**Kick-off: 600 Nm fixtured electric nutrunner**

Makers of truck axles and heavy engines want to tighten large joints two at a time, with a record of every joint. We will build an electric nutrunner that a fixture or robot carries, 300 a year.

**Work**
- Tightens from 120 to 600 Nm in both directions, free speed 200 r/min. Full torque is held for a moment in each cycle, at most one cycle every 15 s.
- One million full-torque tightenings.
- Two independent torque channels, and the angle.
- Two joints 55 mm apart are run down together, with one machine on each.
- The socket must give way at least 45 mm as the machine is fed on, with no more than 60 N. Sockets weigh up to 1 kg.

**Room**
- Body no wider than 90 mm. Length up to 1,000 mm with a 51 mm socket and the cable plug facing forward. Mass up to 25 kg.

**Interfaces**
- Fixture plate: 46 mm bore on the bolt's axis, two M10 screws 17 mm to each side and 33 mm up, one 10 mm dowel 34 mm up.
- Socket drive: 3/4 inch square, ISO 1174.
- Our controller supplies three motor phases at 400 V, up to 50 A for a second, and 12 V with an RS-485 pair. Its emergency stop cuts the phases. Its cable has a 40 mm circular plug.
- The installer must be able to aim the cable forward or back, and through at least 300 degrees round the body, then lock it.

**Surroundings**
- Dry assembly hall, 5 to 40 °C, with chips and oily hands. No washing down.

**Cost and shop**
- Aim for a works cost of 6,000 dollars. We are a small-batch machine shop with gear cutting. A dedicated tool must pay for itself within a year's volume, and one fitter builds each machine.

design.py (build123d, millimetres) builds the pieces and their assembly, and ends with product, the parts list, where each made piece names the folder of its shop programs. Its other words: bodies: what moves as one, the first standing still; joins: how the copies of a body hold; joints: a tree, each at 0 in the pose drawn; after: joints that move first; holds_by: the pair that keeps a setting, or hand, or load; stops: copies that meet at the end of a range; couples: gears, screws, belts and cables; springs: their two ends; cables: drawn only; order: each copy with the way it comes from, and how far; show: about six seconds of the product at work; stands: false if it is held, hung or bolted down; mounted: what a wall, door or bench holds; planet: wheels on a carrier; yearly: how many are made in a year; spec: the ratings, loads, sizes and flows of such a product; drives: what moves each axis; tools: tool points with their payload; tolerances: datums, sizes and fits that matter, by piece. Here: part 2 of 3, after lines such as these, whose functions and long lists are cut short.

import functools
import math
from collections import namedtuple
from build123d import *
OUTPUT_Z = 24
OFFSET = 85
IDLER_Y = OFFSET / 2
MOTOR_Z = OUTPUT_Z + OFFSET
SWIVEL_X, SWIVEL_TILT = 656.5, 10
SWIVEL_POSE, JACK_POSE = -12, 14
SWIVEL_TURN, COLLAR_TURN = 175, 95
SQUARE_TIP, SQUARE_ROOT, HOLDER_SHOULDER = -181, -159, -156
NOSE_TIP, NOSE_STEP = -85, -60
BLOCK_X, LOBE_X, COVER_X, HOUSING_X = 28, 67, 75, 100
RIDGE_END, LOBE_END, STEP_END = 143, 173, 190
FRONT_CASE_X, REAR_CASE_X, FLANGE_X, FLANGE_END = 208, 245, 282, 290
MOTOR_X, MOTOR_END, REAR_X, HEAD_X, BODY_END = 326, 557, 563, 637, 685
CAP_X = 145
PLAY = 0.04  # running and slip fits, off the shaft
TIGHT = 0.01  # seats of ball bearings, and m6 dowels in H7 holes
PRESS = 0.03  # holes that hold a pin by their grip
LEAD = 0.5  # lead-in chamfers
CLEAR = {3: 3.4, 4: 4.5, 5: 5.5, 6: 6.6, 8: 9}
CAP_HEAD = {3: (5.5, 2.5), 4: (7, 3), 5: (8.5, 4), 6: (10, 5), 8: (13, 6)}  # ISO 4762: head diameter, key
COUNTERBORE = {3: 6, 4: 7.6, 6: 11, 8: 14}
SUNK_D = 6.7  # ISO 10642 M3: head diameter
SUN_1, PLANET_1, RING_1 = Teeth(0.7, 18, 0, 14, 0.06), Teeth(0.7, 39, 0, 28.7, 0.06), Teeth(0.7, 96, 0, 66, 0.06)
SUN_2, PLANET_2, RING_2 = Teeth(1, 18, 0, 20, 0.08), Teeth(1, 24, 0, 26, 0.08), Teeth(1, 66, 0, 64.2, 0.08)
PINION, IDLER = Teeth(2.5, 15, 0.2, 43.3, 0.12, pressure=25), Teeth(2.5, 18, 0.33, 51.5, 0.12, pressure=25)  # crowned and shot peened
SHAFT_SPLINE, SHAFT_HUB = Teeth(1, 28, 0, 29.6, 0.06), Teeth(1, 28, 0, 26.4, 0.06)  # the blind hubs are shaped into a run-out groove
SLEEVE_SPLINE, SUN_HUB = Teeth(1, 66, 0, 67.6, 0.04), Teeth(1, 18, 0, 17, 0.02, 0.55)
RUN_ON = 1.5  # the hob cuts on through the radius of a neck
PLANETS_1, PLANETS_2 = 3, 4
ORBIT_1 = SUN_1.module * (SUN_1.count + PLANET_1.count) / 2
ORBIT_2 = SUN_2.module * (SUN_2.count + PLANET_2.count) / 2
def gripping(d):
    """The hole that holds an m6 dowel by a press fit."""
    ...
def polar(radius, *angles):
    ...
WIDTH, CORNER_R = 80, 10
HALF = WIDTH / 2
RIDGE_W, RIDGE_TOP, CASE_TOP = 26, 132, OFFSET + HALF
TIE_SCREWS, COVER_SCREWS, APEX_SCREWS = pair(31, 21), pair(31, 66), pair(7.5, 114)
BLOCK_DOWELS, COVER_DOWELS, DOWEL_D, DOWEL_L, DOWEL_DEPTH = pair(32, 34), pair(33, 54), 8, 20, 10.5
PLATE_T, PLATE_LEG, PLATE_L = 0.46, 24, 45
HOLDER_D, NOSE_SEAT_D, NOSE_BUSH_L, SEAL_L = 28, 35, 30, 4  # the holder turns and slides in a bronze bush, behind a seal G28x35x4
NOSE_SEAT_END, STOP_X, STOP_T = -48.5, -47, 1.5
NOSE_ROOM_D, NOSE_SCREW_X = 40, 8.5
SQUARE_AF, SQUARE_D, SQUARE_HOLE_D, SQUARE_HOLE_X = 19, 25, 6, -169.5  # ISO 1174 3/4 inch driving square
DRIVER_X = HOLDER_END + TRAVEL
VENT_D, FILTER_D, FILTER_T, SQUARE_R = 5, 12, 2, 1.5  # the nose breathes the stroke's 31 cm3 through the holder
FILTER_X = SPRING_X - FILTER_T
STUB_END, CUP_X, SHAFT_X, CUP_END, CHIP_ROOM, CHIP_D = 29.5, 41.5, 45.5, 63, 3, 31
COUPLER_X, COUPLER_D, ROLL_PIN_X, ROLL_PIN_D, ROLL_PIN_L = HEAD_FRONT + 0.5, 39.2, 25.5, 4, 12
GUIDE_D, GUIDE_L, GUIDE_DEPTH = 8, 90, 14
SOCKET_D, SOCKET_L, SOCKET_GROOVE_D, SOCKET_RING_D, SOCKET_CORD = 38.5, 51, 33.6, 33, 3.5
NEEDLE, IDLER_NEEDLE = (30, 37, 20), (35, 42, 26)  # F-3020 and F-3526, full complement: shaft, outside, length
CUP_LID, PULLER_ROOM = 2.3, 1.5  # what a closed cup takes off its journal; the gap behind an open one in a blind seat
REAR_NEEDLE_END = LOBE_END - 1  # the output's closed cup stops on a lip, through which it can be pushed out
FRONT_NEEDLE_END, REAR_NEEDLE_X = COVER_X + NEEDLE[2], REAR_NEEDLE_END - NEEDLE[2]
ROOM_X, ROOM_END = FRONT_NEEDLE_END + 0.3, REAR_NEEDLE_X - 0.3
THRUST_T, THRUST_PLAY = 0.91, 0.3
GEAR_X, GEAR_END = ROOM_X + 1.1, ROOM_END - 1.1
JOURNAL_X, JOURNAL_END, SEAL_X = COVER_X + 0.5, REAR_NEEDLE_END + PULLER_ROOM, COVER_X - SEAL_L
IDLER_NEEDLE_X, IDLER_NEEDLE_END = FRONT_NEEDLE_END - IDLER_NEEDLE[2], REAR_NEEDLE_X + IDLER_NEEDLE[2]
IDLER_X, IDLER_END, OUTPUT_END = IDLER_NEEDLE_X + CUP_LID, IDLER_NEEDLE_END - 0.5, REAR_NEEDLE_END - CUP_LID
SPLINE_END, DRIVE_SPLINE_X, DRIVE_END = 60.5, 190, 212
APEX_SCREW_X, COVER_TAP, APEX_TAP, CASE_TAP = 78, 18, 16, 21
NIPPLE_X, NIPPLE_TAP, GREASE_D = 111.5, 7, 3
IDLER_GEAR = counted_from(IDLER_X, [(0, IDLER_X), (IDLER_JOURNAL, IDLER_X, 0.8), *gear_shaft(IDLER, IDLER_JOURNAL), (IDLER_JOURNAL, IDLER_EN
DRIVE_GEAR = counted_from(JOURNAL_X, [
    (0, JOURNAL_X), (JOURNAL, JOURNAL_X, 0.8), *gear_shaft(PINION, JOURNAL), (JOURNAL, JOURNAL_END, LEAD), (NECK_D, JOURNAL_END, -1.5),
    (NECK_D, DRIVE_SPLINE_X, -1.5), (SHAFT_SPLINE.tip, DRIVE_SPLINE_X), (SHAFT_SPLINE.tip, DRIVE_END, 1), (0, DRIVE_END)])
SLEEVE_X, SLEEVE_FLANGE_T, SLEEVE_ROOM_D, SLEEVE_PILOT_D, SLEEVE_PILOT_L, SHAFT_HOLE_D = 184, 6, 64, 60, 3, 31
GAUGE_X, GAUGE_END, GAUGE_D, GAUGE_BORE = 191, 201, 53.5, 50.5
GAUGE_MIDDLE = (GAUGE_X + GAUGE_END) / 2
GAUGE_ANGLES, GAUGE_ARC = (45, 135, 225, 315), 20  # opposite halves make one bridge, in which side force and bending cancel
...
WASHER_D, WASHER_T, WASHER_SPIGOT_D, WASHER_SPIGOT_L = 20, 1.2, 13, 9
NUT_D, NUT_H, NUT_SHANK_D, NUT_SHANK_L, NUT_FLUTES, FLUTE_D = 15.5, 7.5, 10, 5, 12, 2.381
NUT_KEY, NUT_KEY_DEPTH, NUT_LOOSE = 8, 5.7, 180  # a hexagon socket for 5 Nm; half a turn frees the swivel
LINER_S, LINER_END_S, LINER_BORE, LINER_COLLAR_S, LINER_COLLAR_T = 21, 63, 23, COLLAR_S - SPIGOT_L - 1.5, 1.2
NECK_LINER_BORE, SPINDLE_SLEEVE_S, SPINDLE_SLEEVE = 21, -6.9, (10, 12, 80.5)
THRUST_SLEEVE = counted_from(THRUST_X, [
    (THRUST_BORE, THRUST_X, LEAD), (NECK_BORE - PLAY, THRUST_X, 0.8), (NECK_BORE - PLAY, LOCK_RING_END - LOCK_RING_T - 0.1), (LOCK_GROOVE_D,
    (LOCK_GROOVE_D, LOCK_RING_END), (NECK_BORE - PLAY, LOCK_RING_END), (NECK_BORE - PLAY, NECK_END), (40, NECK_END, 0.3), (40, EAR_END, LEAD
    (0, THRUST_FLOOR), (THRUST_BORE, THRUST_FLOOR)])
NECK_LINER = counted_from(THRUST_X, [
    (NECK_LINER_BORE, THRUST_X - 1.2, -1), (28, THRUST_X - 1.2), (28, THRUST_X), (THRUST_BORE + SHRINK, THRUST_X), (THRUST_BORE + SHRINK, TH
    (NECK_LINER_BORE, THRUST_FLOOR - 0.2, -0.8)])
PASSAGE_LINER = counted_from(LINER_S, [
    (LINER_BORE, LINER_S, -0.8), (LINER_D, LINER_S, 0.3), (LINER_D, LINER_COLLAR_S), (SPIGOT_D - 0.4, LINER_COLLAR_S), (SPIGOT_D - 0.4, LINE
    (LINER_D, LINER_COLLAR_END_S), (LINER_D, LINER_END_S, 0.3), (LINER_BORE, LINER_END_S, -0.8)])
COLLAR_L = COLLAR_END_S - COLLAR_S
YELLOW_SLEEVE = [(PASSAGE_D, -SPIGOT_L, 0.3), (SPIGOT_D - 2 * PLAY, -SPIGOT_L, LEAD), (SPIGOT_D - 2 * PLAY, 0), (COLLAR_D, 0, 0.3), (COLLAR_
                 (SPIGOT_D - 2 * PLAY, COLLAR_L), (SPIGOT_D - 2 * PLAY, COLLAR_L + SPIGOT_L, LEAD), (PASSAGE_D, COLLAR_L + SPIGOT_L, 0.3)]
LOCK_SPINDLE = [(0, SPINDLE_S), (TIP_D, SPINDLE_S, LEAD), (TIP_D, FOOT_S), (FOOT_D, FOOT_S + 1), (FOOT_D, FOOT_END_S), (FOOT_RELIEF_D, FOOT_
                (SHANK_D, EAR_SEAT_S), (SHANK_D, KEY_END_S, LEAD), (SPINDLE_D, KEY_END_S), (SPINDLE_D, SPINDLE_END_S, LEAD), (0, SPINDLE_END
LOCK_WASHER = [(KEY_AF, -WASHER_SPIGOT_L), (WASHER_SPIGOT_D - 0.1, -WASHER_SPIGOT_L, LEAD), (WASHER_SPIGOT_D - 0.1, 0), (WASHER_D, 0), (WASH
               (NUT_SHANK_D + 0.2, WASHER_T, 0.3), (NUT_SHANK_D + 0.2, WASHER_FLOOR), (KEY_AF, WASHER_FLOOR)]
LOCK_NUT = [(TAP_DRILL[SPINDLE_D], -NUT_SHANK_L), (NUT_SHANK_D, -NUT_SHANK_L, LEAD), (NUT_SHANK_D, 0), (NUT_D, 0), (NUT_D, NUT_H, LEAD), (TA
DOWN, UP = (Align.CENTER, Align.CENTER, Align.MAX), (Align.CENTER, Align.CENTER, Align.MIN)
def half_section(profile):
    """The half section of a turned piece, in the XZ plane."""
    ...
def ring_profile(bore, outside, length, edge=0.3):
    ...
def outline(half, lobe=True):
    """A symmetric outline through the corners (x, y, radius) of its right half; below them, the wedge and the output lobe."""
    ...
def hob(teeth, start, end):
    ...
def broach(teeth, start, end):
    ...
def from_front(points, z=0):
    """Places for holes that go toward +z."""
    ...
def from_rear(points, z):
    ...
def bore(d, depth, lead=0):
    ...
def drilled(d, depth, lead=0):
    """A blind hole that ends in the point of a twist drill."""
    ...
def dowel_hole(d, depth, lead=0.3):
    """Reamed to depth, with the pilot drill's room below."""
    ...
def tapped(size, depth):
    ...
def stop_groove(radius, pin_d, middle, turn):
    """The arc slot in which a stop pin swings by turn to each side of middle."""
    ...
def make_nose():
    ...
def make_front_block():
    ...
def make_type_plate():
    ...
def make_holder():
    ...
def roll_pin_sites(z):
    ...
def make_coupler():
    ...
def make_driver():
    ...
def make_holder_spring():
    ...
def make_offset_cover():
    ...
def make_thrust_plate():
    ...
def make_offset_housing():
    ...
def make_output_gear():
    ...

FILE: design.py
def make_idler():
    with BuildPart() as gear:
        revolve(half_section(IDLER_GEAR), Axis.Z)
        hob(IDLER, GEAR_X - IDLER_X, GEAR_END - IDLER_X)
    return gear.part


def make_drive_gear():
    with BuildPart() as gear:
        revolve(half_section(DRIVE_GEAR), Axis.Z)
        hob(PINION, GEAR_X - JOURNAL_X, GEAR_END - JOURNAL_X)
        hob(SHAFT_SPLINE, DRIVE_SPLINE_X - RUN_ON - JOURNAL_X, DRIVE_END - JOURNAL_X)
    return gear.part


# ---- Torque sensor and planetary gears

def make_sensor_sleeve():
    with BuildPart() as sleeve:
        revolve(half_section(SENSOR_SLEEVE), Axis.Z)
        hob(SLEEVE_SPLINE, SLEEVE_TEETH_X - SLEEVE_X, SLEEVE_END - SLEEVE_X)
        with from_front(SLEEVE_SCREWS):
            bore(CLEAR[5], SLEEVE_FLANGE_T)
        with from_front(SLEEVE_DOWELS):
            bore(SLEEVE_DOWEL_D, SLEEVE_FLANGE_T, 0.3)
    return sleeve.part


def make_ring_gear():
    with BuildPart() as ring:
        revolve(half_section(RING_GEAR), Axis.Z)
        broach(RING_2, 0, CARRIER_END - SLEEVE_TEETH_X)
    return ring.part


def make_second_carrier():
    with BuildPart() as carrier:
        revolve(half_section(SECOND_CARRIER), Axis.Z)
        broach(SHAFT_HUB, 0, HUB_FLOOR - CHIP_ROOM - HUB_X)
        with from_rear(PLANET_SITES_2, POST_END - HUB_X):
            bore(PLANET_ROOM_D, POST_END - POST_X)
        with from_rear(PLANET_SITES_2, POST_X - HUB_X):
            bore(PIN_HOLE_D, PIN_DEPTH, 0.3)
        with from_rear(POST_DOWELS, POST_END - HUB_X):
            dowel_hole(POST_HOLE_D, POST_HOLE_DEPTH)
    return carrier.part


def carrier_plate(profile, thick, pins, dowels):
    with BuildPart() as plate:
        revolve(half_section(profile), Axis.Z)
        with from_rear(pins, thick):
            bore(PLANET_PIN_D, thick, 0.3)
        with from_rear(dowels, thick):
            bore(POST_HOLE_D, thick, 0.3)
    return plate.part


def make_carrier_plate():
    return carrier_plate(CARRIER_PLATE, CARRIER_END - POST_END, PLANET_SITES_2, POST_DOWELS)


def make_second_sun():
    with BuildPart() as sun:
        revolve(half_section(SECOND_SUN), Axis.Z)
        hob(SUN_2, 0, SUN_2_END - SUN_2_X)
    return sun.part


def make_first_carrier():
    thick, length = FIRST_DISC_END - FIRST_DISC_X, FIRST_POST_END - FIRST_DISC_X
    with BuildPart() as carrier:
        revolve(half_section(FIRST_CARRIER), Axis.Z)
        broach(SUN_HUB, 0, thick)
        with from_rear(PLANET_SITES_1, length):
            bore(FIRST_ROOM_D, length - thick)
        with from_rear(PLANET_SITES_1, thick):
            bore(PIN_HOLE_D, thick, 0.3)
        with from_rear(FIRST_DOWELS, length):
            dowel_hole(POST_HOLE_D, FIRST_HOLE_DEPTH)
    return carrier.part


def make_first_carrier_plate():
    return carrier_plate(FIRST_CARRIER_PLATE, FIRST_CARRIER_END - FIRST_POST_END, PLANET_SITES_1, FIRST_DOWELS)


def make_first_planet():
    with BuildPart() as planet:
        revolve(half_section(FIRST_PLANET), Axis.Z)
        hob(PLANET_1, 0, PLANET_1_L)
    return planet.part


def make_second_planet():
    with BuildPart() as planet:
        revolve(half_section(SECOND_PLANET), Axis.Z)
        hob(PLANET_2, 0, PLANET_2_L)
    return planet.part


def make_stage_spacer():
    with BuildPart() as spacer:
        Cylinder(SPACER_D / 2, SPACER_T, align=UP)
        Hole(SUN_HOLE_D / 2)
    return spacer.part


def gear_case(length, inner):
    """A square case with a spigot in front, a pilot bore behind, four bolt holes and a dowel hole in each face."""
    with BuildPart() as case:
        with BuildSketch():
            RectangleRounded(WIDTH, WIDTH, CORNER_R)
        extrude(amount=length)
        revolve(half_section([(0, 0), (0, -CASE_PILOT_L), (CASE_SPIGOT_D, -CASE_PILOT_L, LEAD), (CASE_SPIGOT_D, 0)]), Axis.Z)
        with from_rear([(0, 0)], length):
            bore(CASE_PILOT_D, CASE_PILOT_L + 0.1, 0.3)
            bore(inner, length + CASE_PILOT_L)
        with from_front(CASE_BOLTS):
            bore(CASE_BOLT_HOLE, length)
        with from_front(CASE_DOWEL):
            dowel_hole(CASE_DOWEL_D, CASE_DOWEL_DEPTH, lead=0)
        with from_rear(CASE_DOWEL, length):
            dowel_hole(CASE_DOWEL_D, CASE_DOWEL_DEPTH)
    return case.part


def make_front_gear_case():
    return gear_case(REAR_CASE_X - FRONT_CASE_X, CASE_BORE)


def make_rear_gear_case():
    length = FLANGE_X - REAR_CASE_X
    with BuildPart() as case:
        add(gear_case(length, RING_1.tip))
        with from_front([(0, 0)], -CASE_PILOT_L):
            bore(CASE_BORE, RING_1_X - REAR_CASE_X + CASE_PILOT_L)
        with from_rear([(0, 0)], length):
            bore(CASE_BORE, FLANGE_X - RING_1_END)
        broach(RING_1, RING_1_X - REAR_CASE_X, RING_1_END - REAR_CASE_X)
    return case.part


# ---- Motor

def bolt_slots(width):
    """The ways of the motor bolts, open toward the tube."""
    with BuildSketch() as slots:
        with PolarLocations(MOTOR_BOLT_R + 3, len(MOTOR_BOLT_ANGLES), MOTOR_BOLT_ANGLES[0]):
            SlotCenterToCenter(6, width)
    return slots.sketch


def key_pin_site(z):
    return Location((0, TUBE_PILOT_D / 2, z), (-90, 0, 0))


def make_motor_flange():
    with BuildPart() as flange:
        revolve(half_section(MOTOR_FLANGE), Axis.Z)
        with BuildSketch():
            RectangleRounded(WIDTH, WIDTH, CORNER_R)
        extrude(amount=STATOR_X - PILOT_X, mode=Mode.INTERSECT)
        with from_rear(CASE_BOLTS, FLANGE_END - PILOT_X):
            bore(CASE_BOLT_HOLE, FLANGE_END - FLANGE_X)
        with from_front(CASE_DOWEL, CASE_PILOT_L):
            dowel_hole(CASE_DOWEL_D, CASE_DOWEL_DEPTH, lead=0)
        with from_rear([(0, TUBE_Y)], FLANGE_END - PILOT_X):
            bore(TUBE_SEAT_D, FLANGE_END - TUBE_SEAT_X)
        extrude(Pos(0, 0, MOTOR_X - PILOT_X) * bolt_slots(BOLT_SLOT_W), STATOR_X - MOTOR_X, dir=(0, 0, 1), mode=Mode.SUBTRACT)
        with from_rear(MOTOR_BOLTS, MOTOR_X - PILOT_X):
            tapped(3, MOTOR_BOLT_TAP)
        with Locations(key_pin_site(KEY_PIN_XS[0] - PILOT_X)):
            bore(gripping(KEY_PIN_D), KEY_PIN_L)
    return flange.part


def key_slots():
    """Seen from above, with x across and y along the tube."""
    with BuildSketch() as slots:
        for end, pin in zip((MOTOR_X, MOTOR_END), KEY_PIN_XS):
            SlotCenterPoint((0, end - MOTOR_X), (0, pin - MOTOR_X + math.copysign(KEY_SLOT_PLAY, pin - end)), KEY_SLOT_W)
    return slots.sketch


def make_motor_tube():
    with BuildPart() as tube:
        revolve(half_section(MOTOR_TUBE), Axis.Z)
        extrude(Plane.XZ * key_slots(), MOTOR_D, dir=(0, 1, 0), mode=Mode.SUBTRACT)
    return tube.part


def sawn_tube(bore_d, outside, length):
    with BuildPart() as tube:
        Cylinder(outside / 2, length, align=UP)
        Hole(bore_d / 2)
    return tube.part


def make_winding_sleeve():
    return sawn_tube(*WINDING_SLEEVE)


def rear_screw_sites(radius, z):
    return [Rot(0, 0, angle) * Location((0, radius, z), (-90, 0, 0)) for angle in REAR_SCREW_ANGLES]


def make_rear_shield():
    length = SHIELD_END - SHIELD_X
    with BuildPart() as shield:
        revolve(half_section(REAR_SHIELD), Axis.Z)
        for side in (from_front, functools.partial(from_rear, z=length)):
            with side(WIRE_HOLES):
                bore(WIRE_HOLE_D, length, LEAD)
        extrude(bolt_slots(BOLT_SLOT_W), MOTOR_END - SHIELD_X, dir=(0, 0, 1), mode=Mode.SUBTRACT)
        with from_rear(MOTOR_BOLTS, length):
            bore(COUNTERBORE[3], SHIELD_END - MOTOR_BOLT_X)
            bore(CLEAR[3], length)
        with Locations(key_pin_site(KEY_PIN_XS[1] - SHIELD_X)):
            drilled(gripping(KEY_PIN_D), KEY_PIN_L - 1)
        with from_rear(STANDOFFS + CONNECTOR_SCREW, length):
            tapped(3, STANDOFF_TAP)
        with from_rear(EARTH_SITE, length):
            tapped(4, EARTH_TAP)
        with Locations(*rear_screw_sites(SHIELD_D / 2, REAR_SCREW_X - SHIELD_X)):
            tapped(4, REAR_SCREW_TAP)
    return shield.part

def make_rotor_shaft():
    with BuildPart() as shaft:
        revolve(half_section(ROTOR_SHAFT), Axis.Z)
        hob(SUN_1, 0, SUN_1_END + RUN_ON - SUN_1_X)
        with from_rear([(0, 0)], ROTOR_END - SUN_1_X):
            tapped(4, ROTOR_TAP)
    return shaft.part


# ---- Wire tube, cap and boards

def make_wire_tube():
    return sawn_tube(TUBE_D - 2 * TUBE_WALL, TUBE_D, TUBE_END - TUBE_X)


def cap_room():
    """The cap's pocket seen from below, with x across and y along the spindle: round the screw boss, and out through the rear end."""
    with BuildSketch() as room:
        with Locations((0, CAP_WALL)):
            RectangleRounded(CAP_ROOM_W, CAP_L - CAP_WALL - CAP_REAR_WALL, CAP_CORNER, align=(Align.CENTER, Align.MIN))
        with Locations((0, CAP_L)):
            Rectangle(CAP_SLOT_W, 3 * CAP_REAR_WALL)
        with Locations((0, CAP_SCREW_X - CAP_X)):
            Circle(CAP_BOSS_D / 2, mode=Mode.SUBTRACT)
    return room.sketch


def cap_seat():
    """The arch over the wire tube, open below so that the cap lifts straight off."""
    with BuildSketch() as seat:
        SlotCenterPoint((0, 0), (0, TUBE_Y - HALF), TUBE_SEAT_D)
    return seat.sketch


PAD_SITES = [(0, AMPLIFIER_X + along - CAP_X) for along in AMPLIFIER_SCREWS]
CAP_HALF = [(CAP_W / 2, 0), (CAP_W / 2, CAP_H, CAP_R)]


def make_forward_cap():
    with BuildPart() as cap:
        extrude(outline(CAP_HALF, lobe=False), CAP_L, dir=(0, 0, 1))
        fillet(cap.edges().group_by(Axis.Z)[0].filter_by_position(Axis.Y, 1, CAP_H + 1), CAP_EDGE_R)
        extrude(Plane.XZ * cap_room(), CAP_ROOM_H, dir=(0, 1, 0), mode=Mode.SUBTRACT)
        with BuildSketch(Plane.XZ.offset(-CAP_ROOM_H)):
            with Locations(*PAD_SITES):
                Circle(PAD_D / 2)
        extrude(amount=PAD_H)
        with Locations(*[Location((0, CAP_ROOM_H - PAD_H, z), (90, 0, 0)) for _, z in PAD_SITES]):
            tapped(3, PAD_TAP)
        with Locations(Location((0, CAP_H, CAP_SCREW_X - CAP_X), (-90, 0, 0))):
            bore(COUNTERBORE[4], CAP_SCREW_SINK)
            bore(CLEAR[4], CAP_H)
        extrude(Pos(0, 0, CAP_L) * cap_seat(), FLANGE_END - TUBE_SEAT_X, dir=(0, 0, -1), mode=Mode.SUBTRACT)
    return cap.part


def make_amplifier_board():
    with BuildPart() as board:
        with BuildSketch():
            Rectangle(AMPLIFIER_L, AMPLIFIER_W)
            with Locations(*[(along, 0) for along in AMPLIFIER_SCREWS]):
                Circle(BOARD_HOLE_D / 2, mode=Mode.SUBTRACT)
        extrude(amount=BOARD_T)
    return board.part


def make_rear_board():
    with BuildPart() as board:
        with BuildSketch():
            Circle(REAR_BOARD_D / 2)
            with Locations((0, REAR_BOARD_FLAT)):
                Rectangle(REAR_BOARD_D, REAR_BOARD_D, align=(Align.CENTER, Align.MAX), mode=Mode.SUBTRACT)
            with Locations(*STANDOFFS):
                Circle(BOARD_HOLE_D / 2, mode=Mode.SUBTRACT)
        extrude(amount=BOARD_T)
    return board.part


# ---- Rear housing and swivel

def cored(d, start, end):
    """A round cast room with a radius at its floor."""
    with BuildPart() as room:
        revolve(half_section([(0, start), (d, start), (d, end, -CORE_R), (0, end)]), Axis.Z)
    return room.part


def rear_housing_skin(stock=0):
    """The motor's round, drawn up into a crown over the wire tube that sinks toward the rear; stock lengthens it at both ends."""
    low, high = MOTOR_D / 2, CROWN_Y - CROWN_R
    lean = math.degrees(math.asin((low - CROWN_R) / high))
    foot, head = polar(low, lean, 180 - lean), [(x, y + high) for x, y in polar(CROWN_R, lean, 180 - lean)]
    with BuildPart() as skin:
        with BuildSketch(Plane.XY.offset(-stock)):
            with BuildLine():
                ThreePointArc(foot[0], (0, -low), foot[1])
                ThreePointArc(head[0], (0, CROWN_Y), head[1])
                Line(foot[0], head[0])
                Line(foot[1], head[1])
            make_face()
        extrude(amount=REAR_L + 2 * stock, dir=(0, 0, 1))
        with BuildSketch(Plane.ZY):
            with BuildLine():
                start, end = (SLOPE_X - REAR_X, CROWN_Y + 0.1), (REAR_L, SLOPE_Y)
                slope = TangentArc(start, end, tangent=(1, -0.02))
                past = slope @ 1 + (slope % 1) * 5
                Polyline(end, past, (past.X, CROWN_Y + 5), (start[0], CROWN_Y + 5), start)
            make_face()
        extrude(amount=low, both=True, mode=Mode.SUBTRACT)
    return skin.part


def rear_housing_room(stock=0):
    """The cored room for the board, and the channel that leads the tube's cable down into it."""
    with BuildPart() as room:
        with BuildSketch(Plane.XY.offset(-stock)):
            SlotCenterPoint((0, CHANNEL_Y / 2 - CHANNEL_W / 4), (0, CHANNEL_Y - CHANNEL_W / 2), CHANNEL_W)
        extrude(amount=CHANNEL_END - REAR_X + stock)
        fillet(room.edges().group_by(Axis.Z)[-1], CORE_R)
        add(cored(REAR_ROOM_D, -stock, REAR_L - REAR_WALL - 1))
    return room.part


def make_rear_housing():
    with BuildPart() as housing:
        add(rear_housing_skin())
        revolve(half_section([(0, REAR_L), (NECK_OD - PLAY, REAR_L), (NECK_OD - PLAY, REAR_L + NECK_L, LEAD), (0, REAR_L + NECK_L)]), Axis.Z)
        add(rear_housing_room(), mode=Mode.SUBTRACT)
        with from_front([(0, 0)]):
            bore(SHIELD_D, REAR_SEAT_L, LEAD)
            bore(LOCK_SEAT_D, REAR_L - REAR_WALL)
        with from_front([(0, TUBE_Y)]):
            bore(TUBE_SEAT_D, TUBE_SEAT_END - REAR_X, LEAD)
        with from_rear([(0, 0)], REAR_L + NECK_L):
            bore(NECK_BORE, NECK_L + REAR_WALL, LEAD)
        extrude(Pos(0, 0, REAR_L) * stop_groove(STOP_R, STOP_PIN_D, -90, SWIVEL_TURN), STOP_PIN_OUT + 0.5, dir=(0, 0, -1), mode=Mode.SUBTRACT)
        with Locations(*rear_screw_sites(REAR_SCREW_R, REAR_SCREW_X - REAR_X)):
            Cylinder(COUNTERBORE[4] / 2, CROWN_R, align=UP, mode=Mode.SUBTRACT)
            bore(CLEAR[4], CROWN_R)
    return housing.part


SECOND_AXIS = Location((0, 0, SWIVEL_X - HEAD_X), (SWIVEL_TILT - 90, 0, 0))  # in the first head; its y points forward


def first_head_skin(stock=0):
    """A round cap with a tapered, rounded end, and a low boss that blends into it."""
    with BuildPart() as skin:
        revolve(half_section([(0, -stock), (MOTOR_D, -stock), (MOTOR_D, HEAD_TAPER_X - HEAD_X, -40), (HEAD_END_D, HEAD_L, -HEAD_EDGE_R), (0, HEAD_L)]), Axis.Z)
        with Locations(SECOND_AXIS * Pos(0, 0, COLLAR_S / 2)):
            Cylinder(COLLAR_D / 2, COLLAR_S, align=UP, rotation=(0, 0, 90))
        boss = skin.faces().filter_by(GeomType.CYLINDER).filter_by(lambda face: abs((face.radius or 0) - COLLAR_D / 2) < 0.01)
        rim = boss.edges().filter_by(lambda edge: edge.geom_type not in (GeomType.LINE, GeomType.CIRCLE))
        fillet(rim, HEAD_BLEND_R)
        split(bisect_by=Plane(SECOND_AXIS).offset(COLLAR_S + stock), keep=Keep.BOTTOM)
    return skin.part


def make_first_head():
    with BuildPart() as head:
        add(first_head_skin())
        with from_front([(0, 0)]):
            bore(NECK_OD, HEAD_SEAT_L, LEAD)
        add(cored(HEAD_ROOM_D, 0, HEAD_ROOM_L), mode=Mode.SUBTRACT)
        with from_front([(0, -STOP_R)]):
            dowel_hole(gripping(STOP_PIN_D), STOP_PIN_L - STOP_PIN_OUT)
        face = SECOND_AXIS * Pos(0, 0, COLLAR_S)
        with Locations(face):
            bore(SPIGOT_D, COLLAR_S - LINER_COLLAR_S, LEAD)
            bore(PASSAGE_D, COLLAR_S - 10)
            bore(TIP_HOLE_D, COLLAR_S - SPINDLE_S + 1)
        with from_front([(0, 0)], HEAD_ROOM_L):
            tapped(3, BOND_TAP)
        extrude(face * stop_groove(TURN_R, TURN_PIN_D, 90, COLLAR_TURN), TURN_PIN_OUT + 0.4, dir=-Plane(face).z_dir, mode=Mode.SUBTRACT)
    return head.part


def make_yellow_sleeve():
    with BuildPart() as sleeve:
        revolve(half_section(YELLOW_SLEEVE), Axis.Z)
        for side in (from_front, functools.partial(from_rear, z=COLLAR_L)):
            with side([(0, TURN_R)]):
                drilled(gripping(TURN_PIN_D), TURN_PIN_L - TURN_PIN_OUT, 0.3)
    return sleeve.part


TOP_H, JACK_H, JACK_PASSAGE_H = (s - COLLAR_END_S for s in (TOP_S, JACK_S, JACK_PASSAGE_S))
JACK_AXIS = Location((0, 0, JACK_H), (-90, 0, 0))  # in the second head, whose y points to the jack


def second_head_skin(stock=0):
    """A barrel that narrows upward, and the jack's boss, which a ramp brings down to the nut's seat."""
    with BuildPart() as skin:
        with BuildSketch(Plane.YZ):
            with BuildLine():
                TangentArc((-COLLAR_D / 2, 8), (-TOP_D / 2, TOP_H), tangent=(0, 1))
                Polyline((-TOP_D / 2, TOP_H), (0, TOP_H), (0, -stock), (-COLLAR_D / 2, -stock), (-COLLAR_D / 2, 8))
            make_face()
        revolve(axis=Axis.Z)
        with Locations(JACK_AXIS):
            Cone(TOP_D / 2 - 1, JACK_D / 2, BOSS_END, align=UP, rotation=(0, 0, -90))
        with BuildSketch(Plane.YZ):
            Polygon((-COLLAR_D, TOP_H), (RAMP_FOOT, TOP_H), (BOSS_END, JACK_H + JACK_D / 2 + 0.5), (-COLLAR_D, JACK_H + JACK_D), align=None)
        extrude(amount=JACK_D, both=True, mode=Mode.SUBTRACT)
    return skin.part


def second_head_rooms(stock=0):
    """The cored room along the swivel axis, and the passage from it to the jack."""
    room = cored(JACK_ROOM_D, -stock, TOP_H - ROOF_T)
    passage = Solid.make_cylinder(JACK_PASSAGE_D / 2, BOSS_END + JACK_SPIGOT_L + stock, Plane((0, 0, JACK_PASSAGE_H), z_dir=(0, 1, 0)))
    return room, passage


def jack_screw_sites(d):
    return [Rot(0, 0, angle) * Location((d / 2, 0, JACK_SCREW_X), (0, 90, 0)) for angle in JACK_SCREW_ANGLES]


def make_second_head():
    with BuildPart() as head:
        add(second_head_skin())
        spigot = half_section([(0, BOSS_END), (JACK_SPIGOT_D - PLAY, BOSS_END), (JACK_SPIGOT_D - PLAY, BOSS_END + JACK_SPIGOT_L, LEAD), (0, BOSS_END + JACK_SPIGOT_L)])
        revolve(JACK_AXIS * spigot, Axis((0, 0, JACK_H), (0, 1, 0)))
        add(second_head_rooms(), mode=Mode.SUBTRACT)
        with from_front([(0, 0)]):
            bore(SPIGOT_D, SPIGOT_L + 0.5, LEAD)
            bore(WASHER_SPIGOT_D, TOP_H)
        with Locations(*[JACK_AXIS * site for site in jack_screw_sites(JACK_SPIGOT_D)]):
            tapped(3, JACK_SCREW_TAP)
        with Locations(JACK_AXIS * Pos(*JACK_BOND_SITE[0], BOSS_END + JACK_SPIGOT_L)):
            tapped(3, BOND_TAP)
        extrude(stop_groove(TURN_R, TURN_PIN_D, 90, COLLAR_TURN), TURN_PIN_OUT + 0.4, dir=(0, 0, 1), mode=Mode.SUBTRACT)
    return head.part


EAR_AXIS = Location((0, 0, SWIVEL_X - THRUST_X), (SWIVEL_TILT - 90, 0, 0))


def make_thrust_sleeve():
    with BuildPart() as sleeve:
        revolve(half_section(THRUST_SLEEVE), Axis.Z)
        with Locations((0, EAR_Y, EAR_X - THRUST_X)):
            Box(NECK_OD, NECK_OD, NECK_OD, align=(Align.CENTER, Align.MIN, Align.MIN), mode=Mode.SUBTRACT)
        with Locations(EAR_AXIS):
            bore(EAR_SEAT_D, -EAR_SEAT_S)
            bore(FOOT_D, NECK_OD)
    return sleeve.part


def make_neck_liner():
    return turned(NECK_LINER)


def make_passage_liner():
    return turned(PASSAGE_LINER)


def make_spindle_sleeve():
    return sawn_tube(*SPINDLE_SLEEVE)


def make_lock_spindle():
    with BuildPart() as spindle:
        revolve(half_section(LOCK_SPINDLE), Axis.Z)
        with BuildSketch(Plane.XY.offset(KEY_S)):
            Circle(SHANK_D)
            Rectangle(KEY_AF, KEY_AF, mode=Mode.SUBTRACT)
        extrude(amount=KEY_END_S - KEY_S, mode=Mode.SUBTRACT)
        with from_rear([(0, 0)], SPINDLE_END_S):
            tapped(3, STOP_SCREW_TAP)
    return spindle.part


def make_lock_washer():
    with BuildPart() as washer:
        revolve(half_section(LOCK_WASHER), Axis.Z)
        Box(KEY_AF + KEY_PLAY, KEY_AF + KEY_PLAY, WASHER_SPIGOT_L, align=DOWN, mode=Mode.SUBTRACT)
    return washer.part


FLUTE_SITES = polar(NUT_D / 2 + 0.4, *range(0, 360, 360 // NUT_FLUTES))


def make_lock_nut():
    with BuildPart() as nut:
        revolve(half_section(LOCK_NUT), Axis.Z)
        with from_front([(0, 0)], -NUT_SHANK_L):
            bore(SPINDLE_D, NUT_SHANK_L + NUT_H)
        with BuildSketch(Plane.XY.offset(NUT_H)):
            RegularPolygon(NUT_KEY / 2 + PLAY, 6, major_radius=False)
        extrude(amount=-NUT_KEY_DEPTH, mode=Mode.SUBTRACT)
        with from_front(FLUTE_SITES):
            bore(FLUTE_D, NUT_H)
    return nut.part


# ---- Bought parts

def turned(profile):
    with BuildPart() as part:
        revolve(half_section(profile), Axis.Z)
    return part.part


def make_screw(size, length):
    head, key = CAP_HEAD[size]
    with BuildPart() as screw:
        revolve(half_section([(0, -length), (size, -length, 0.1 * size), (size, 0), (head, 0), (head, size, 0.1 * size), (0, size)]), Axis.Z)
        with BuildSketch(Plane.XY.offset(size)):
            RegularPolygon(key / 2, 6, major_radius=False)
        extrude(amount=-0.55 * size, mode=Mode.SUBTRACT)
    return screw.part


def small_screw(profile, top):
    """An M3 screw with a 2 mm hexagon socket."""
    with BuildPart() as screw:
        revolve(half_section(profile), Axis.Z)
        with BuildSketch(Plane.XY.offset(top)):
            RegularPolygon(1, 6, major_radius=False)
        extrude(amount=-1.1, mode=Mode.SUBTRACT)
    return screw.part


def make_sunk_screw(length):
    return small_screw([(0, -length), (3, -length, 0.3), (3, (3 - SUNK_D) / 2), (SUNK_D, 0), (0, 0)], 0)


def make_button_screw(length):
    return small_screw([(0, -length), (3, -length, 0.3), (3, 0), (5.7, 0), (5.7, 0.3), (5, 0.85), (2.6, 1.65), (0, 1.65)], 1.65)


def make_needle_cup(shaft, outside, length, closed=False):
    """A drawn cup with its needles and their running play; a closed one has its lid at z = 0."""
    inner, floor = shaft + 0.03, CUP_LID - 1
    lid = [(0, floor), (0, 0)] if closed else []
    return turned([*lid, *[(inner, 0, LEAD)] * (not closed), (outside, 0, LEAD), (outside, length, LEAD), (inner, length, LEAD), *[(inner, floor)] * closed])


def make_pin(d, length, end=None):
    return turned([(0, 0), (d, 0, end or 0.1 * d), (d, length, end or 0.1 * d), (0, length)])


def make_dowel(d, length):
    return make_pin(d + TIGHT, length, 0.1 * d)


def make_roll_pin():
    with BuildPart() as pin:
        revolve(half_section(ring_profile(ROLL_PIN_D - 1.6, ROLL_PIN_D, ROLL_PIN_L)), Axis.Z)
        Box(ROLL_PIN_D, 0.4, ROLL_PIN_L, align=(Align.MIN, Align.CENTER, Align.MIN), mode=Mode.SUBTRACT)
    return pin.part


def make_bearing(d, outside, width):
    split_d, land_d, race_d = (d + share * (outside - d) for share in (0.32, 0.7, 0.2))
    race, race_end = 0.3 * width, 0.7 * width
    inner = [(d, 0, 0.3), (split_d, 0), (split_d, race), (race_d, race), (race_d, race_end), (split_d, race_end), (split_d, width), (d, width, 0.3)]
    outer = [(split_d + 0.2, 0.3), (land_d, 0.3), (land_d, 0), (outside, 0, 0.3), (outside, width, 0.3), (land_d, width), (land_d, width - 0.3), (split_d + 0.2, width - 0.3),
             (split_d + 0.2, race_end - 0.02), (race_d + PLAY, race_end - 0.02), (race_d + PLAY, race + 0.02), (split_d + 0.2, race + 0.02)]
    return turned(inner), turned(outer)


def make_seal(shaft, outside):
    return turned([(outside + 0.2, 0, 0.4), (outside + 0.2, SEAL_L, 0.4), (outside - 2, SEAL_L), (outside - 2, 1.2), (shaft + 2.4, 1.2), (shaft + 1.4, 3.6), (shaft - 0.7, 3), (shaft + 1, 0)])


def make_circlip(inner, outside, thick):
    with BuildPart() as clip:
        Cylinder(outside / 2, thick, align=UP)
        Hole(inner / 2)
        Box(5, outside, thick, align=(Align.CENTER, Align.MIN, Align.MIN), mode=Mode.SUBTRACT)
    return clip.part


def make_lock_ring():
    hole = LOCK_GROOVE_D / 2 + LOCK_LUG / 2
    with BuildPart() as ring:
        add(make_circlip(LOCK_GROOVE_D, LOCK_RING_D, LOCK_RING_T))
        with BuildSketch():
            with Locations(*polar(hole + 0.01, 90 - 16, 90 + 16)):
                Circle(LOCK_LUG / 2)
        extrude(amount=LOCK_RING_T)
        with from_rear(polar(hole, 90 - 16, 90 + 16), LOCK_RING_T):
            bore(2.5, LOCK_RING_T)
    return ring.part


def make_wave_spring():
    """Four waves of 0.4 strip, drawn 0.1 into the bearing and the shield that it presses apart."""
    outside, strip, crest = REAR_BEARING[1] - 0.4, 0.4, 7.5
    with BuildPart() as spring:
        with BuildSketch(Plane.XZ):
            with BuildLine():
                low, high = (Spline(*[(k * crest, lift + (WAVE_L + 0.2 - strip) * (k % 2) - 0.1) for k in range(-3, 4)], tangents=((1, 0), (1, 0))) for lift in (0, strip))
                for end in (0, 1):
                    Line(low @ end, high @ end)
            make_face()
        extrude(amount=outside, both=True)
        Cylinder(outside / 2, outside, mode=Mode.INTERSECT)
        Cylinder(outside / 2 - 2.5, outside, mode=Mode.SUBTRACT)
    return spring.part


def make_socket():
    groove, half = SQUARE_HOLE_X - SQUARE_ROOT, SOCKET_CORD / 2 + 0.7
    with BuildPart() as socket:
        revolve(half_section([(17, -SOCKET_L), (32, -SOCKET_L, -2), (SOCKET_D, 13 - SOCKET_L), (SOCKET_D, groove - half, 0.4), (SOCKET_GROOVE_D, groove - half),
                              (SOCKET_GROOVE_D, groove + half), (SOCKET_D, groove + half, 0.4), (SOCKET_D, 0, 1.5), (17, 0)]), Axis.Z)
        with BuildSketch():
            Rectangle(SQUARE_AF + 0.15, SQUARE_AF + 0.15)
        extrude(amount=SQUARE_TIP - SQUARE_ROOT - 2, mode=Mode.SUBTRACT)
        with BuildSketch(Plane.XY.offset(-SOCKET_L)):
            RegularPolygon(11.1, 6, major_radius=False)
        extrude(amount=18, mode=Mode.SUBTRACT)
        with Locations((0, 0, groove)):
            Cylinder(2.6, SOCKET_D + 1, rotation=(90, 0, 0), mode=Mode.SUBTRACT)
    return socket.part


def make_o_ring():
    with BuildPart() as ring:
        Torus((SOCKET_RING_D + SOCKET_CORD) / 2, SOCKET_CORD / 2)
    return ring.part


def make_grease_nipple():
    with BuildPart() as nipple:
        with BuildSketch():
            RegularPolygon(3.5, 6, major_radius=False)
        extrude(amount=5)
        Cylinder(3, 5.5, align=DOWN)
        with Locations((0, 0, 5)):
            bore(2, 2.5, 1.8)
    return nipple.part


def make_gauge():
    with BuildPart() as gauge:
        revolve(half_section([(GAUGE_D, -3), (GAUGE_D + 0.8, -3), (GAUGE_D + 0.8, 3), (GAUGE_D, 3)]), Axis.Z, GAUGE_ARC)
    return gauge.part


def make_stator():
    length = STATOR_END - STATOR_X
    with BuildPart() as stator:
        revolve(half_section([
            (WINDING_BORE, -WINDING_L, -1.5), (WINDING_D, -WINDING_L, -1.5), (WINDING_D, 0), (STATOR_D, 0, LEAD), (STATOR_D, length, LEAD), (WINDING_D, length),
            (WINDING_D, length + WINDING_L, -1.5), (WINDING_BORE, length + WINDING_L, -1.5), (WINDING_BORE, length), (STATOR_BORE, length), (STATOR_BORE, 0), (WINDING_BORE, 0)]), Axis.Z)
        extrude(bolt_slots(STATOR_NOTCH_W), length, dir=(0, 0, 1), mode=Mode.SUBTRACT)
    return stator.part


def make_standoff():
    with BuildPart() as standoff:
        with BuildSketch():
            RegularPolygon(2.75, 6, major_radius=False)
        extrude(amount=STANDOFF_L)
        Cylinder(1.5, 6, align=DOWN)
        with Locations((0, 0, STANDOFF_L)):
            bore(3, 5.5)
    return standoff.part


def make_grommet(free_d, length, rim_d, rim_t, wires):
    """A rubber bush with its rim on z = 0, drawn at its free size, which the hole squeezes by an eighth of the wall; wires are (x, y, diameter)."""
    with BuildPart() as grommet:
        revolve(half_section([(0, -length), (free_d, -length, LEAD), (free_d, 0), (rim_d, 0), (rim_d, rim_t), (0, rim_t)]), Axis.Z)
        for x, y, d in wires:
            with from_rear([(x, y)], rim_t):
                bore(d, length + rim_t)
    return grommet.part


def connector_outline(inset=0):
    with BuildSketch() as face:
        SlotCenterPoint((0, POLE_Y), POLES[2], CONNECTOR_W - 2 * inset)
    return face.sketch


def make_motor_socket():
    """The half on the motor: three necks stand in the wire holes, and an ear takes a screw."""
    with BuildPart() as socket:
        extrude(connector_outline(), CONNECTOR_L / 2, dir=(0, 0, 1))
        with BuildSketch():
            SlotArc(Edge.make_line(POLES[2], CONNECTOR_SCREW[0]), 7)
            with Locations(*CONNECTOR_SCREW):
                Circle(BOARD_HOLE_D / 2, mode=Mode.SUBTRACT)
        extrude(amount=CONNECTOR_EAR_T)
        extrude(Pos(0, 0, 4) * connector_outline(1), CONNECTOR_L, dir=(0, 0, 1), mode=Mode.SUBTRACT)
        with from_rear(POLES, 0):
            Cylinder(WIRE_HOLE_D / 2 - 0.1, 4, align=DOWN)
            bore(PHASE_D + 0.1, 4)
    return socket.part


def make_motor_plug():
    """Angled: its wires leave toward the motor's axis."""
    with BuildPart() as plug:
        extrude(Pos(0, 0, 4) * connector_outline(1.02), CONNECTOR_L / 2, dir=(0, 0, 1))
        extrude(Pos(0, 0, CONNECTOR_L / 2) * connector_outline(), CONNECTOR_L / 2, dir=(0, 0, 1))
        with Locations((0, POLE_Y, CONNECTOR_L)):
            Box(2 * POLE_PITCH + PHASE_D + 2, CONNECTOR_W / 2, 7, align=(Align.CENTER, Align.MIN, Align.MAX))
    return plug.part


def make_harness_clip():
    """A P-clip with its screw on the origin; the harness runs along x."""
    outside = CLIP_BORE / 2 + CLIP_WALL
    with BuildPart() as clip:
        with BuildSketch(Plane.YZ):
            with Locations((-CLIP_REACH, outside)):
                Circle(outside)
            with Locations((-CLIP_REACH, 0)):
                Rectangle(CLIP_REACH + 3.5, 2 * CLIP_WALL, align=(Align.MIN, Align.MIN))
            with Locations((-CLIP_REACH, outside)):
                Circle(CLIP_BORE / 2, mode=Mode.SUBTRACT)
        extrude(amount=CLIP_W / 2, both=True)
        Hole(BOARD_HOLE_D / 2)
    return clip.part


def make_lug(size):
    with BuildPart() as lug:
        with BuildSketch():
            SlotCenterPoint((4, 0), (8, 0), 2 * size)
            Circle(size / 2 + 0.15, mode=Mode.SUBTRACT)
        extrude(amount=LUG_T)
        with Locations((LUG_REACH, 0, 0)):
            Cylinder(2.2, LUG_H, align=UP)
    return lug.part


JACK_SINK = 0.1


def make_jack_shell():
    with BuildPart() as shell:
        revolve(half_section([(JACK_SPIGOT_D, BOSS_END, LEAD), (JACK_D, BOSS_END, 0.4), (JACK_D, JACK_RING_X, 0.4), (33, JACK_RING_X), (33, INSERT_END), (INSERT_D, INSERT_END),
                              (INSERT_D, INSERT_X), (27, INSERT_X), (27, JACK_RING_X - 0.5), (JACK_SPIGOT_D, JACK_RING_X - 0.5)]), Axis.Z)
        with BuildSketch(Plane.XY.offset(JACK_FLAT_X)):
            Circle(JACK_D)
            RegularPolygon(JACK_AF / 2, JACK_FLATS, major_radius=False, rotation=180 / JACK_FLATS, mode=Mode.SUBTRACT)
        extrude(amount=JACK_FLAT_END - JACK_FLAT_X, mode=Mode.SUBTRACT)
        with Locations(*jack_screw_sites(JACK_AF)):
            bore(3.2, JACK_AF / 4, (SUNK_D - 3.2) / 2 + JACK_SINK)
    return shell.part


def make_jack_ring():
    points, rows = 28, 14
    with BuildPart() as ring:
        for row in range(rows + 1):
            with BuildSketch(Plane.XY.offset(KNURL_X + row * (KNURL_END - KNURL_X) / rows)):
                Polygon(*[polar(JACK_D / 2 - 0.1 - 0.7 * ((k + row) % 2), k * 180 / points)[0] for k in range(2 * points)], align=None)
        loft(ruled=True)
        revolve(half_section([(0, JACK_RING_X + 0.3), (JACK_D, JACK_RING_X + 0.3, 0.4), (JACK_D, KNURL_X), (0, KNURL_X)]), Axis.Z)
        with Locations(*[(*site, SCOOP_X) for site in polar(JACK_D / 2 + SCOOP_R - 0.6, *range(0, 360, 360 // JACK_FLATS))]):
            Sphere(SCOOP_R, mode=Mode.SUBTRACT)
        revolve(half_section([(0, KNURL_END), (JACK_D, KNURL_END), (JACK_D, JACK_END, 0.4), (0, JACK_END)]), Axis.Z)
        with Locations((0, 0, JACK_END)):
            bore(36, JACK_END - INSERT_END, 0.8)
            bore(33.04, JACK_END)
    return ring.part


POWER_CONTACTS, SIGNAL_CONTACTS = polar(5, 45, 135, 225, 315), polar(11, *range(0, 360, 30))


def make_jack_insert():
    with BuildPart() as insert:
        Cylinder(INSERT_D / 2, INSERT_END - INSERT_X, align=UP)
        for points, d in ((POWER_CONTACTS, 3.6), (SIGNAL_CONTACTS, 1.8)):
            with from_rear(points, INSERT_END - INSERT_X):
                Cylinder(d / 2 + 0.7, 2, align=UP)
                Cylinder(d / 2, 12, mode=Mode.SUBTRACT)
    return insert.part


# ---- Places

def on_output(x, across=0, up=0, turn=0):
    return Pos(x, across, OUTPUT_Z + up) * Location(Plane.YZ) * Rot(0, 0, turn)


def on_motor(x, across=0, up=0, turn=0):
    return on_output(x, across, OFFSET + up, turn)


def meshing(teeth, other, other_turn, toward):
    """The turn of a gear that meshes with another one; toward is the direction from the other one to it."""
    return toward + 180 - (180 - (toward - other_turn) * other.count) / teeth.count


def in_ring(planet, ring, toward):
    return toward * (1 - ring.count / planet.count)


FORWARD = Rot(180, 0, 0)  # a screw that is put in from the front
IDLER_TURN = meshing(IDLER, PINION, 0, 90)
DRIVE_TURN = 180  # in mesh with the idler, and with the carrier's spline
SUN_2_TURN = meshing(SUN_2, PLANET_2, 0, 180)
ANGLES_1 = [SUN_2_TURN + k * 360 / PLANETS_1 for k in range(PLANETS_1)]
ANGLES_2 = [k * 360 / PLANETS_2 for k in range(PLANETS_2)]
ROTOR_TURN = meshing(SUN_1, PLANET_1, in_ring(PLANET_1, RING_1, ANGLES_1[0]), ANGLES_1[0] + 180)
CENTRES_1, CENTRES_2 = polar(ORBIT_1, *ANGLES_1), polar(ORBIT_2, *ANGLES_2)
FIRST_HEAD = on_motor(HEAD_X, turn=SWIVEL_POSE)
SWIVEL = FIRST_HEAD * SECOND_AXIS

SECOND_HEAD = SWIVEL * Pos(0, 0, COLLAR_END_S) * Rot(0, 0, JACK_POSE)
JACK = SECOND_HEAD * JACK_AXIS
JACK_PASSAGE = JACK * Pos(0, JACK_S - JACK_PASSAGE_S, BOSS_END + JACK_SPIGOT_L)
AMPLIFIER = Pos(AMPLIFIER_X, 0, MOTOR_Z + HALF + CAP_ROOM_H - PAD_H) * Rot(180, 0, 0)
EARTH_LUG = on_motor(SHIELD_END, *EARTH_SITE[0], -50)
JACK_BOND = JACK * Pos(*JACK_BOND_SITE[0], BOSS_END + JACK_SPIGOT_L)
HEAD_BOND = FIRST_HEAD * Pos(0, 0, HEAD_ROOM_L) * Rot(0, 0, HEAD_BOND_TURN) * FORWARD
KEY_PINS = [Pos(x, 0, MOTOR_Z + KEY_PIN_TOP - KEY_PIN_L) for x in KEY_PIN_XS]

if __name__ == "__main__":
    dowel, case_dowel, sleeve_dowel = make_dowel(DOWEL_D, DOWEL_L), make_dowel(CASE_DOWEL_D, 10), make_dowel(SLEEVE_DOWEL_D, SLEEVE_DOWEL_L)
    needle = make_needle_cup(*NEEDLE)
    thrust_plate, cage = make_thrust_plate(), turned(ring_profile(PLANET_PIN_D, PLANET_BORE - PLAY, CAGE_L))
    planet_washer = turned(ring_profile(PLANET_PIN_D + 0.1, PLANET_WASHER_D, PLANET_WASHER_T, 0.1))
    front_inner, front_outer = make_bearing(*FRONT_BEARING)
    rear_inner, rear_outer = make_bearing(*REAR_BEARING)
    first_planet, second_planet, winding_sleeve = make_first_planet(), make_second_planet(), make_winding_sleeve()
    first_pin, second_pin, turn_pin = make_pin(PLANET_PIN_D, 26, 0.4), make_pin(PLANET_PIN_D, 40, 0.4), make_dowel(TURN_PIN_D, TURN_PIN_L)
    roll_pin, gauge, standoff, sunk_screw, key_pin = make_roll_pin(), make_gauge(), make_standoff(), make_sunk_screw(8), make_dowel(KEY_PIN_D, KEY_PIN_L)
    bond_lug, bond_washer = make_lug(3), turned(ring_profile(3.2, 6, LOCK_WASHER_T, 0.05))
    tube_bush = make_grommet(TUBE_D - 2 * TUBE_WALL + 1.6, 5, TUBE_D - 0.2, BUSH_T, [(0, 0, 8)])
    screw = functools.cache(make_screw)
    assembly = Compound(children=[
        on_output(HOUSING_X) * make_offset_housing(),  # Offset housing-1
        on_output(COVER_X) * make_offset_cover(),  # Offset cover-1
        on_output(BLOCK_X) * make_front_block(),  # Front block-1
        on_output((BLOCK_X + COVER_X - PLATE_L) / 2) * make_type_plate(),  # Type plate-1
        on_output(0) * make_nose(),  # Nose-1
        *[place * needle for place in (on_motor(REAR_NEEDLE_X), on_motor(COVER_X), on_output(COVER_X))],  # Gear needle bearing
        on_output(REAR_NEEDLE_END) * FORWARD * make_needle_cup(*NEEDLE, closed=True),  # Output end bearing-1
        on_output(REAR_NEEDLE_X, up=IDLER_Y) * make_needle_cup(*IDLER_NEEDLE),  # Idler bearing-1
        on_output(IDLER_NEEDLE_X, up=IDLER_Y) * make_needle_cup(*IDLER_NEEDLE, closed=True),  # Idler end bearing-1
        *[on_output(x) * thrust_plate for x in (ROOM_END - THRUST_T, ROOM_X)],  # Thrust plate
        on_output(SEAL_X) * make_seal(*NEEDLE[:2]),  # Output seal-1
        on_output(SHAFT_X) * make_output_gear(),  # Output gear-1
        on_output(IDLER_X, up=IDLER_Y, turn=IDLER_TURN) * make_idler(),  # Idler-1
        on_motor(JOURNAL_X, turn=DRIVE_TURN) * make_drive_gear(),  # Drive gear-1
        *[on_output(x - DOWEL_L / 2, *p) * dowel for x, sites in ((HOUSING_X, COVER_DOWELS), (COVER_X, BLOCK_DOWELS), (BLOCK_X, BLOCK_DOWELS)) for p in sites],  # Dowel
        *[on_output(COVER_X, *p) * FORWARD * screw(8, 40) for p in COVER_SCREWS],  # Cover screw
        *[on_output(APEX_SCREW_X, *p) * FORWARD * screw(6, 35) for p in APEX_SCREWS],  # Apex screw
        *[on_output(LOBE_END, *p) * screw(8, 110) for p in TIE_SCREWS],  # Tie screw
        *[on_output(NOSE_SCREW_X, *p) * FORWARD * screw(8, 35) for p in TIE_SCREWS],  # Nose screw
        Pos(NIPPLE_X, 0, OUTPUT_Z + RIDGE_TOP) * make_grease_nipple(),  # Grease nipple-1
        on_output(NOSE_SEAT_END - NOSE_BUSH_L) * turned(ring_profile(HOLDER_D + TIGHT, NOSE_SEAT_D + PRESS, NOSE_BUSH_L, LEAD)),  # Nose bush-1
        on_output(NOSE_TIP + LEAD) * make_seal(HOLDER_D, NOSE_SEAT_D),  # Nose seal-1
        on_output(STOP_X) * turned(ring_profile(HOLDER_D + 0.3, NOSE_ROOM_D - 0.2, STOP_T, 0.25)),  # Stop washer-1
        on_output(DRIVER_X) * make_driver(),  # Driver-1
        on_output(COUPLER_X) * make_coupler(),  # Coupler-1
        *[on_output(ROLL_PIN_X) * site * Pos(0, 0, -ROLL_PIN_L - 0.2) * roll_pin for site in roll_pin_sites(0)],  # Roll pin
        on_output(DRIVER_X + GUIDE_DEPTH - GUIDE_L) * make_pin(GUIDE_D, GUIDE_L),  # Guide pin-1
        on_output(DRIVER_X) * FORWARD * make_holder_spring(),  # Holder spring-1
        on_output(FILTER_X) * make_pin(FILTER_D, FILTER_T, 0.2),  # Vent filter-1
        on_output(SQUARE_TIP) * make_holder(),  # Holder-1
        on_output(SQUARE_ROOT) * make_socket(),  # Socket-1
        Pos(SQUARE_HOLE_X, 0, OUTPUT_Z - 16.25) * make_pin(5, 32.5),  # Socket pin-1
        on_output(SQUARE_HOLE_X) * make_o_ring(),  # Socket ring-1
        on_motor(SLEEVE_X) * make_sensor_sleeve(),  # Sensor sleeve-1
        *[on_motor(GAUGE_MIDDLE, turn=angle - GAUGE_ARC / 2) * gauge for angle in GAUGE_ANGLES],  # Strain gauge bridge
        *[on_motor(SLEEVE_X + 0.3 - SLEEVE_DOWEL_DEPTH, *p) * sleeve_dowel for p in SLEEVE_DOWELS],  # Sleeve dowel
        *[on_motor(SLEEVE_X + SLEEVE_FLANGE_T, *p) * screw(5, 12) for p in SLEEVE_SCREWS],  # Sleeve screw
        on_motor(SLEEVE_TEETH_X) * make_ring_gear(),  # Ring gear-1
        on_motor(HUB_X) * make_second_carrier(),  # Second carrier-1
        on_motor(POST_END) * make_carrier_plate(),  # Carrier plate-1
        *[on_motor(CARRIER_END - SLEEVE_DOWEL_L, *p) * sleeve_dowel for p in POST_DOWELS],  # Carrier dowel
        *[on_motor(POST_X - PIN_DEPTH, *p) * second_pin for p in CENTRES_2],  # Second planet pin
        *[on_motor(PLANET_2_X, *p, in_ring(PLANET_2, RING_2, a)) * second_planet for p, a in zip(CENTRES_2, ANGLES_2)],  # Second planet
        *[on_motor(PLANET_2_X + 0.05 + k * CAGE_L, *p) * cage for k in (0, 1) for p in CENTRES_2],  # Needle cage
        on_motor(SUN_2_X, turn=SUN_2_TURN) * make_second_sun(),  # Second sun-1
        on_motor(FIRST_DISC_X, turn=SUN_2_TURN) * make_first_carrier(),  # First carrier-1
        on_motor(FIRST_POST_END, turn=SUN_2_TURN) * make_first_carrier_plate(),  # First carrier plate-1
        *[on_motor(FIRST_CARRIER_END - SLEEVE_DOWEL_L, turn=SUN_2_TURN) * Pos(*p) * sleeve_dowel for p in FIRST_DOWELS],  # Carrier dowel
        *[on_motor(FIRST_DISC_X + 0.5, *p) * first_pin for p in CENTRES_1],  # First planet pin
        *[on_motor(PLANET_1_X, *p, in_ring(PLANET_1, RING_1, a)) * first_planet for p, a in zip(CENTRES_1, ANGLES_1)],  # First planet
        *[on_motor(PLANET_1_X, *p) * cage for p in CENTRES_1],  # Needle cage
        *[on_motor(x, *p) * planet_washer for x in (POST_X, POST_END - PLANET_WASHER_T) for p in CENTRES_2],  # Planet washer
        *[on_motor(x, *p) * planet_washer for x in (FIRST_DISC_END, FIRST_POST_END - PLANET_WASHER_T) for p in CENTRES_1],  # Planet washer
        on_motor(RING_1_X - SPACER_T) * make_stage_spacer(),  # Stage spacer-1
        on_motor(CARRIER_WASHER_X) * turned(ring_profile(*CARRIER_WASHER, 0.2)),  # Carrier washer-1
        on_motor(FRONT_CASE_X) * make_front_gear_case(),  # Front gear case-1
        on_motor(REAR_CASE_X) * make_rear_gear_case(),  # Rear gear case-1
        *[on_motor(x - 5, *CASE_DOWEL[0]) * case_dowel for x in (FRONT_CASE_X, REAR_CASE_X, FLANGE_X)],  # Case dowel
        *[on_motor(FLANGE_END, *p) * screw(8, 100) for p in CASE_BOLTS],  # Case bolt
        on_motor(PILOT_X) * make_motor_flange(),  # Motor flange-1
        on_motor(FRONT_BEARING_X) * front_outer,  # Front bearing outer-1
        on_motor(FRONT_BEARING_X) * front_inner,  # Front bearing inner-1
        on_motor(CLIP_X) * make_circlip(31, CLIP_GROOVE_D, CLIP_T),  # Bearing circlip-1
        on_motor(SUN_1_X, turn=ROTOR_TURN) * make_rotor_shaft(),  # Rotor shaft-1
        on_motor(STATOR_X) * turned(ring_profile(ROTOR_D, MAGNET_D, STATOR_END - STATOR_X, LEAD)),  # Magnet rotor-1
        on_motor(STATOR_X) * make_stator(),  # Stator-1
        *[on_motor(x) * winding_sleeve for x in (STATOR_X - WINDING_SLEEVE[2], STATOR_END)],  # Winding sleeve
        on_motor(MOTOR_X) * make_motor_tube(),  # Motor tube-1
        *[place * key_pin for place in KEY_PINS],  # Key pin
        *[on_motor(MOTOR_BOLT_X, *p) * screw(3, MOTOR_BOLT_L) for p in MOTOR_BOLTS],  # Motor bolt
        on_motor(REAR_BEARING_X) * rear_outer,  # Rear bearing outer-1
        on_motor(REAR_BEARING_X) * rear_inner,  # Rear bearing inner-1
        on_motor(WAVE_X) * make_wave_spring(),  # Wave spring-1
        on_motor(SHIELD_X) * make_rear_shield(),  # Rear shield-1
        on_motor(RESOLVER_X) * turned(ring_profile(RESOLVER_GAP_D, RESOLVER_D, RESOLVER_L)),  # Resolver stator-1
        on_motor(RESOLVER_X) * turned(ring_profile(RESOLVER_BORE, RESOLVER_GAP_D - 0.6, RESOLVER_L)),  # Resolver rotor-1
        on_motor(RESOLVER_END) * turned(ring_profile(4.3, 12, 1, 0.1)),  # Resolver washer-1
        on_motor(RESOLVER_END + 1) * screw(4, 8),  # Resolver screw-1
        EARTH_LUG * make_lug(4),  # Earth lug-1
        on_motor(SHIELD_END + LUG_T, *EARTH_SITE[0]) * turned(ring_profile(4.3, 9, LOCK_WASHER_T, 0.05)),  # Earth washer-1
        on_motor(SHIELD_END + LUG_T + LOCK_WASHER_T, *EARTH_SITE[0]) * screw(4, 8),  # Earth screw-1
        on_motor(SHIELD_END) * make_motor_socket(),  # Motor socket-1
        on_motor(SHIELD_END) * make_motor_plug(),  # Motor plug-1
        on_motor(SHIELD_END + CONNECTOR_EAR_T, *CONNECTOR_SCREW[0]) * screw(3, 8),  # Connector screw-1
        *[on_motor(SHIELD_END, *p) * standoff for p in STANDOFFS],  # Standoff
        on_motor(REAR_BOARD_X) * make_rear_board(),  # Rear board-1
        on_motor(REAR_BOARD_X + BOARD_T, *CLIP_SITE) * standoff,  # Standoff-4
        on_motor(HARNESS_CLIP_X, *CLIP_SITE) * make_harness_clip(),  # Harness clip-1
        *[on_motor(HARNESS_CLIP_X + 2 * CLIP_WALL if p == CLIP_SITE else REAR_BOARD_X + BOARD_T, *p) * screw(3, 6) for p in STANDOFFS],  # Board screw
        Pos(GAUGE_HOLE_X, 0, MOTOR_Z + HALF) * make_grommet(GAUGE_HOLE_D + 0.6, 5, 9, 1, [(0, side * LEAD_SPREAD, LEAD_D) for side in (-1, 1)]),  # Lead grommet-1
        on_motor(CAP_X, up=HALF) * make_forward_cap(),  # Forward cap-1
        AMPLIFIER * make_amplifier_board(),  # Amplifier board-1
        *[AMPLIFIER * Pos(along, 0, BOARD_T) * screw(3, 6) for along in AMPLIFIER_SCREWS],  # Board screw
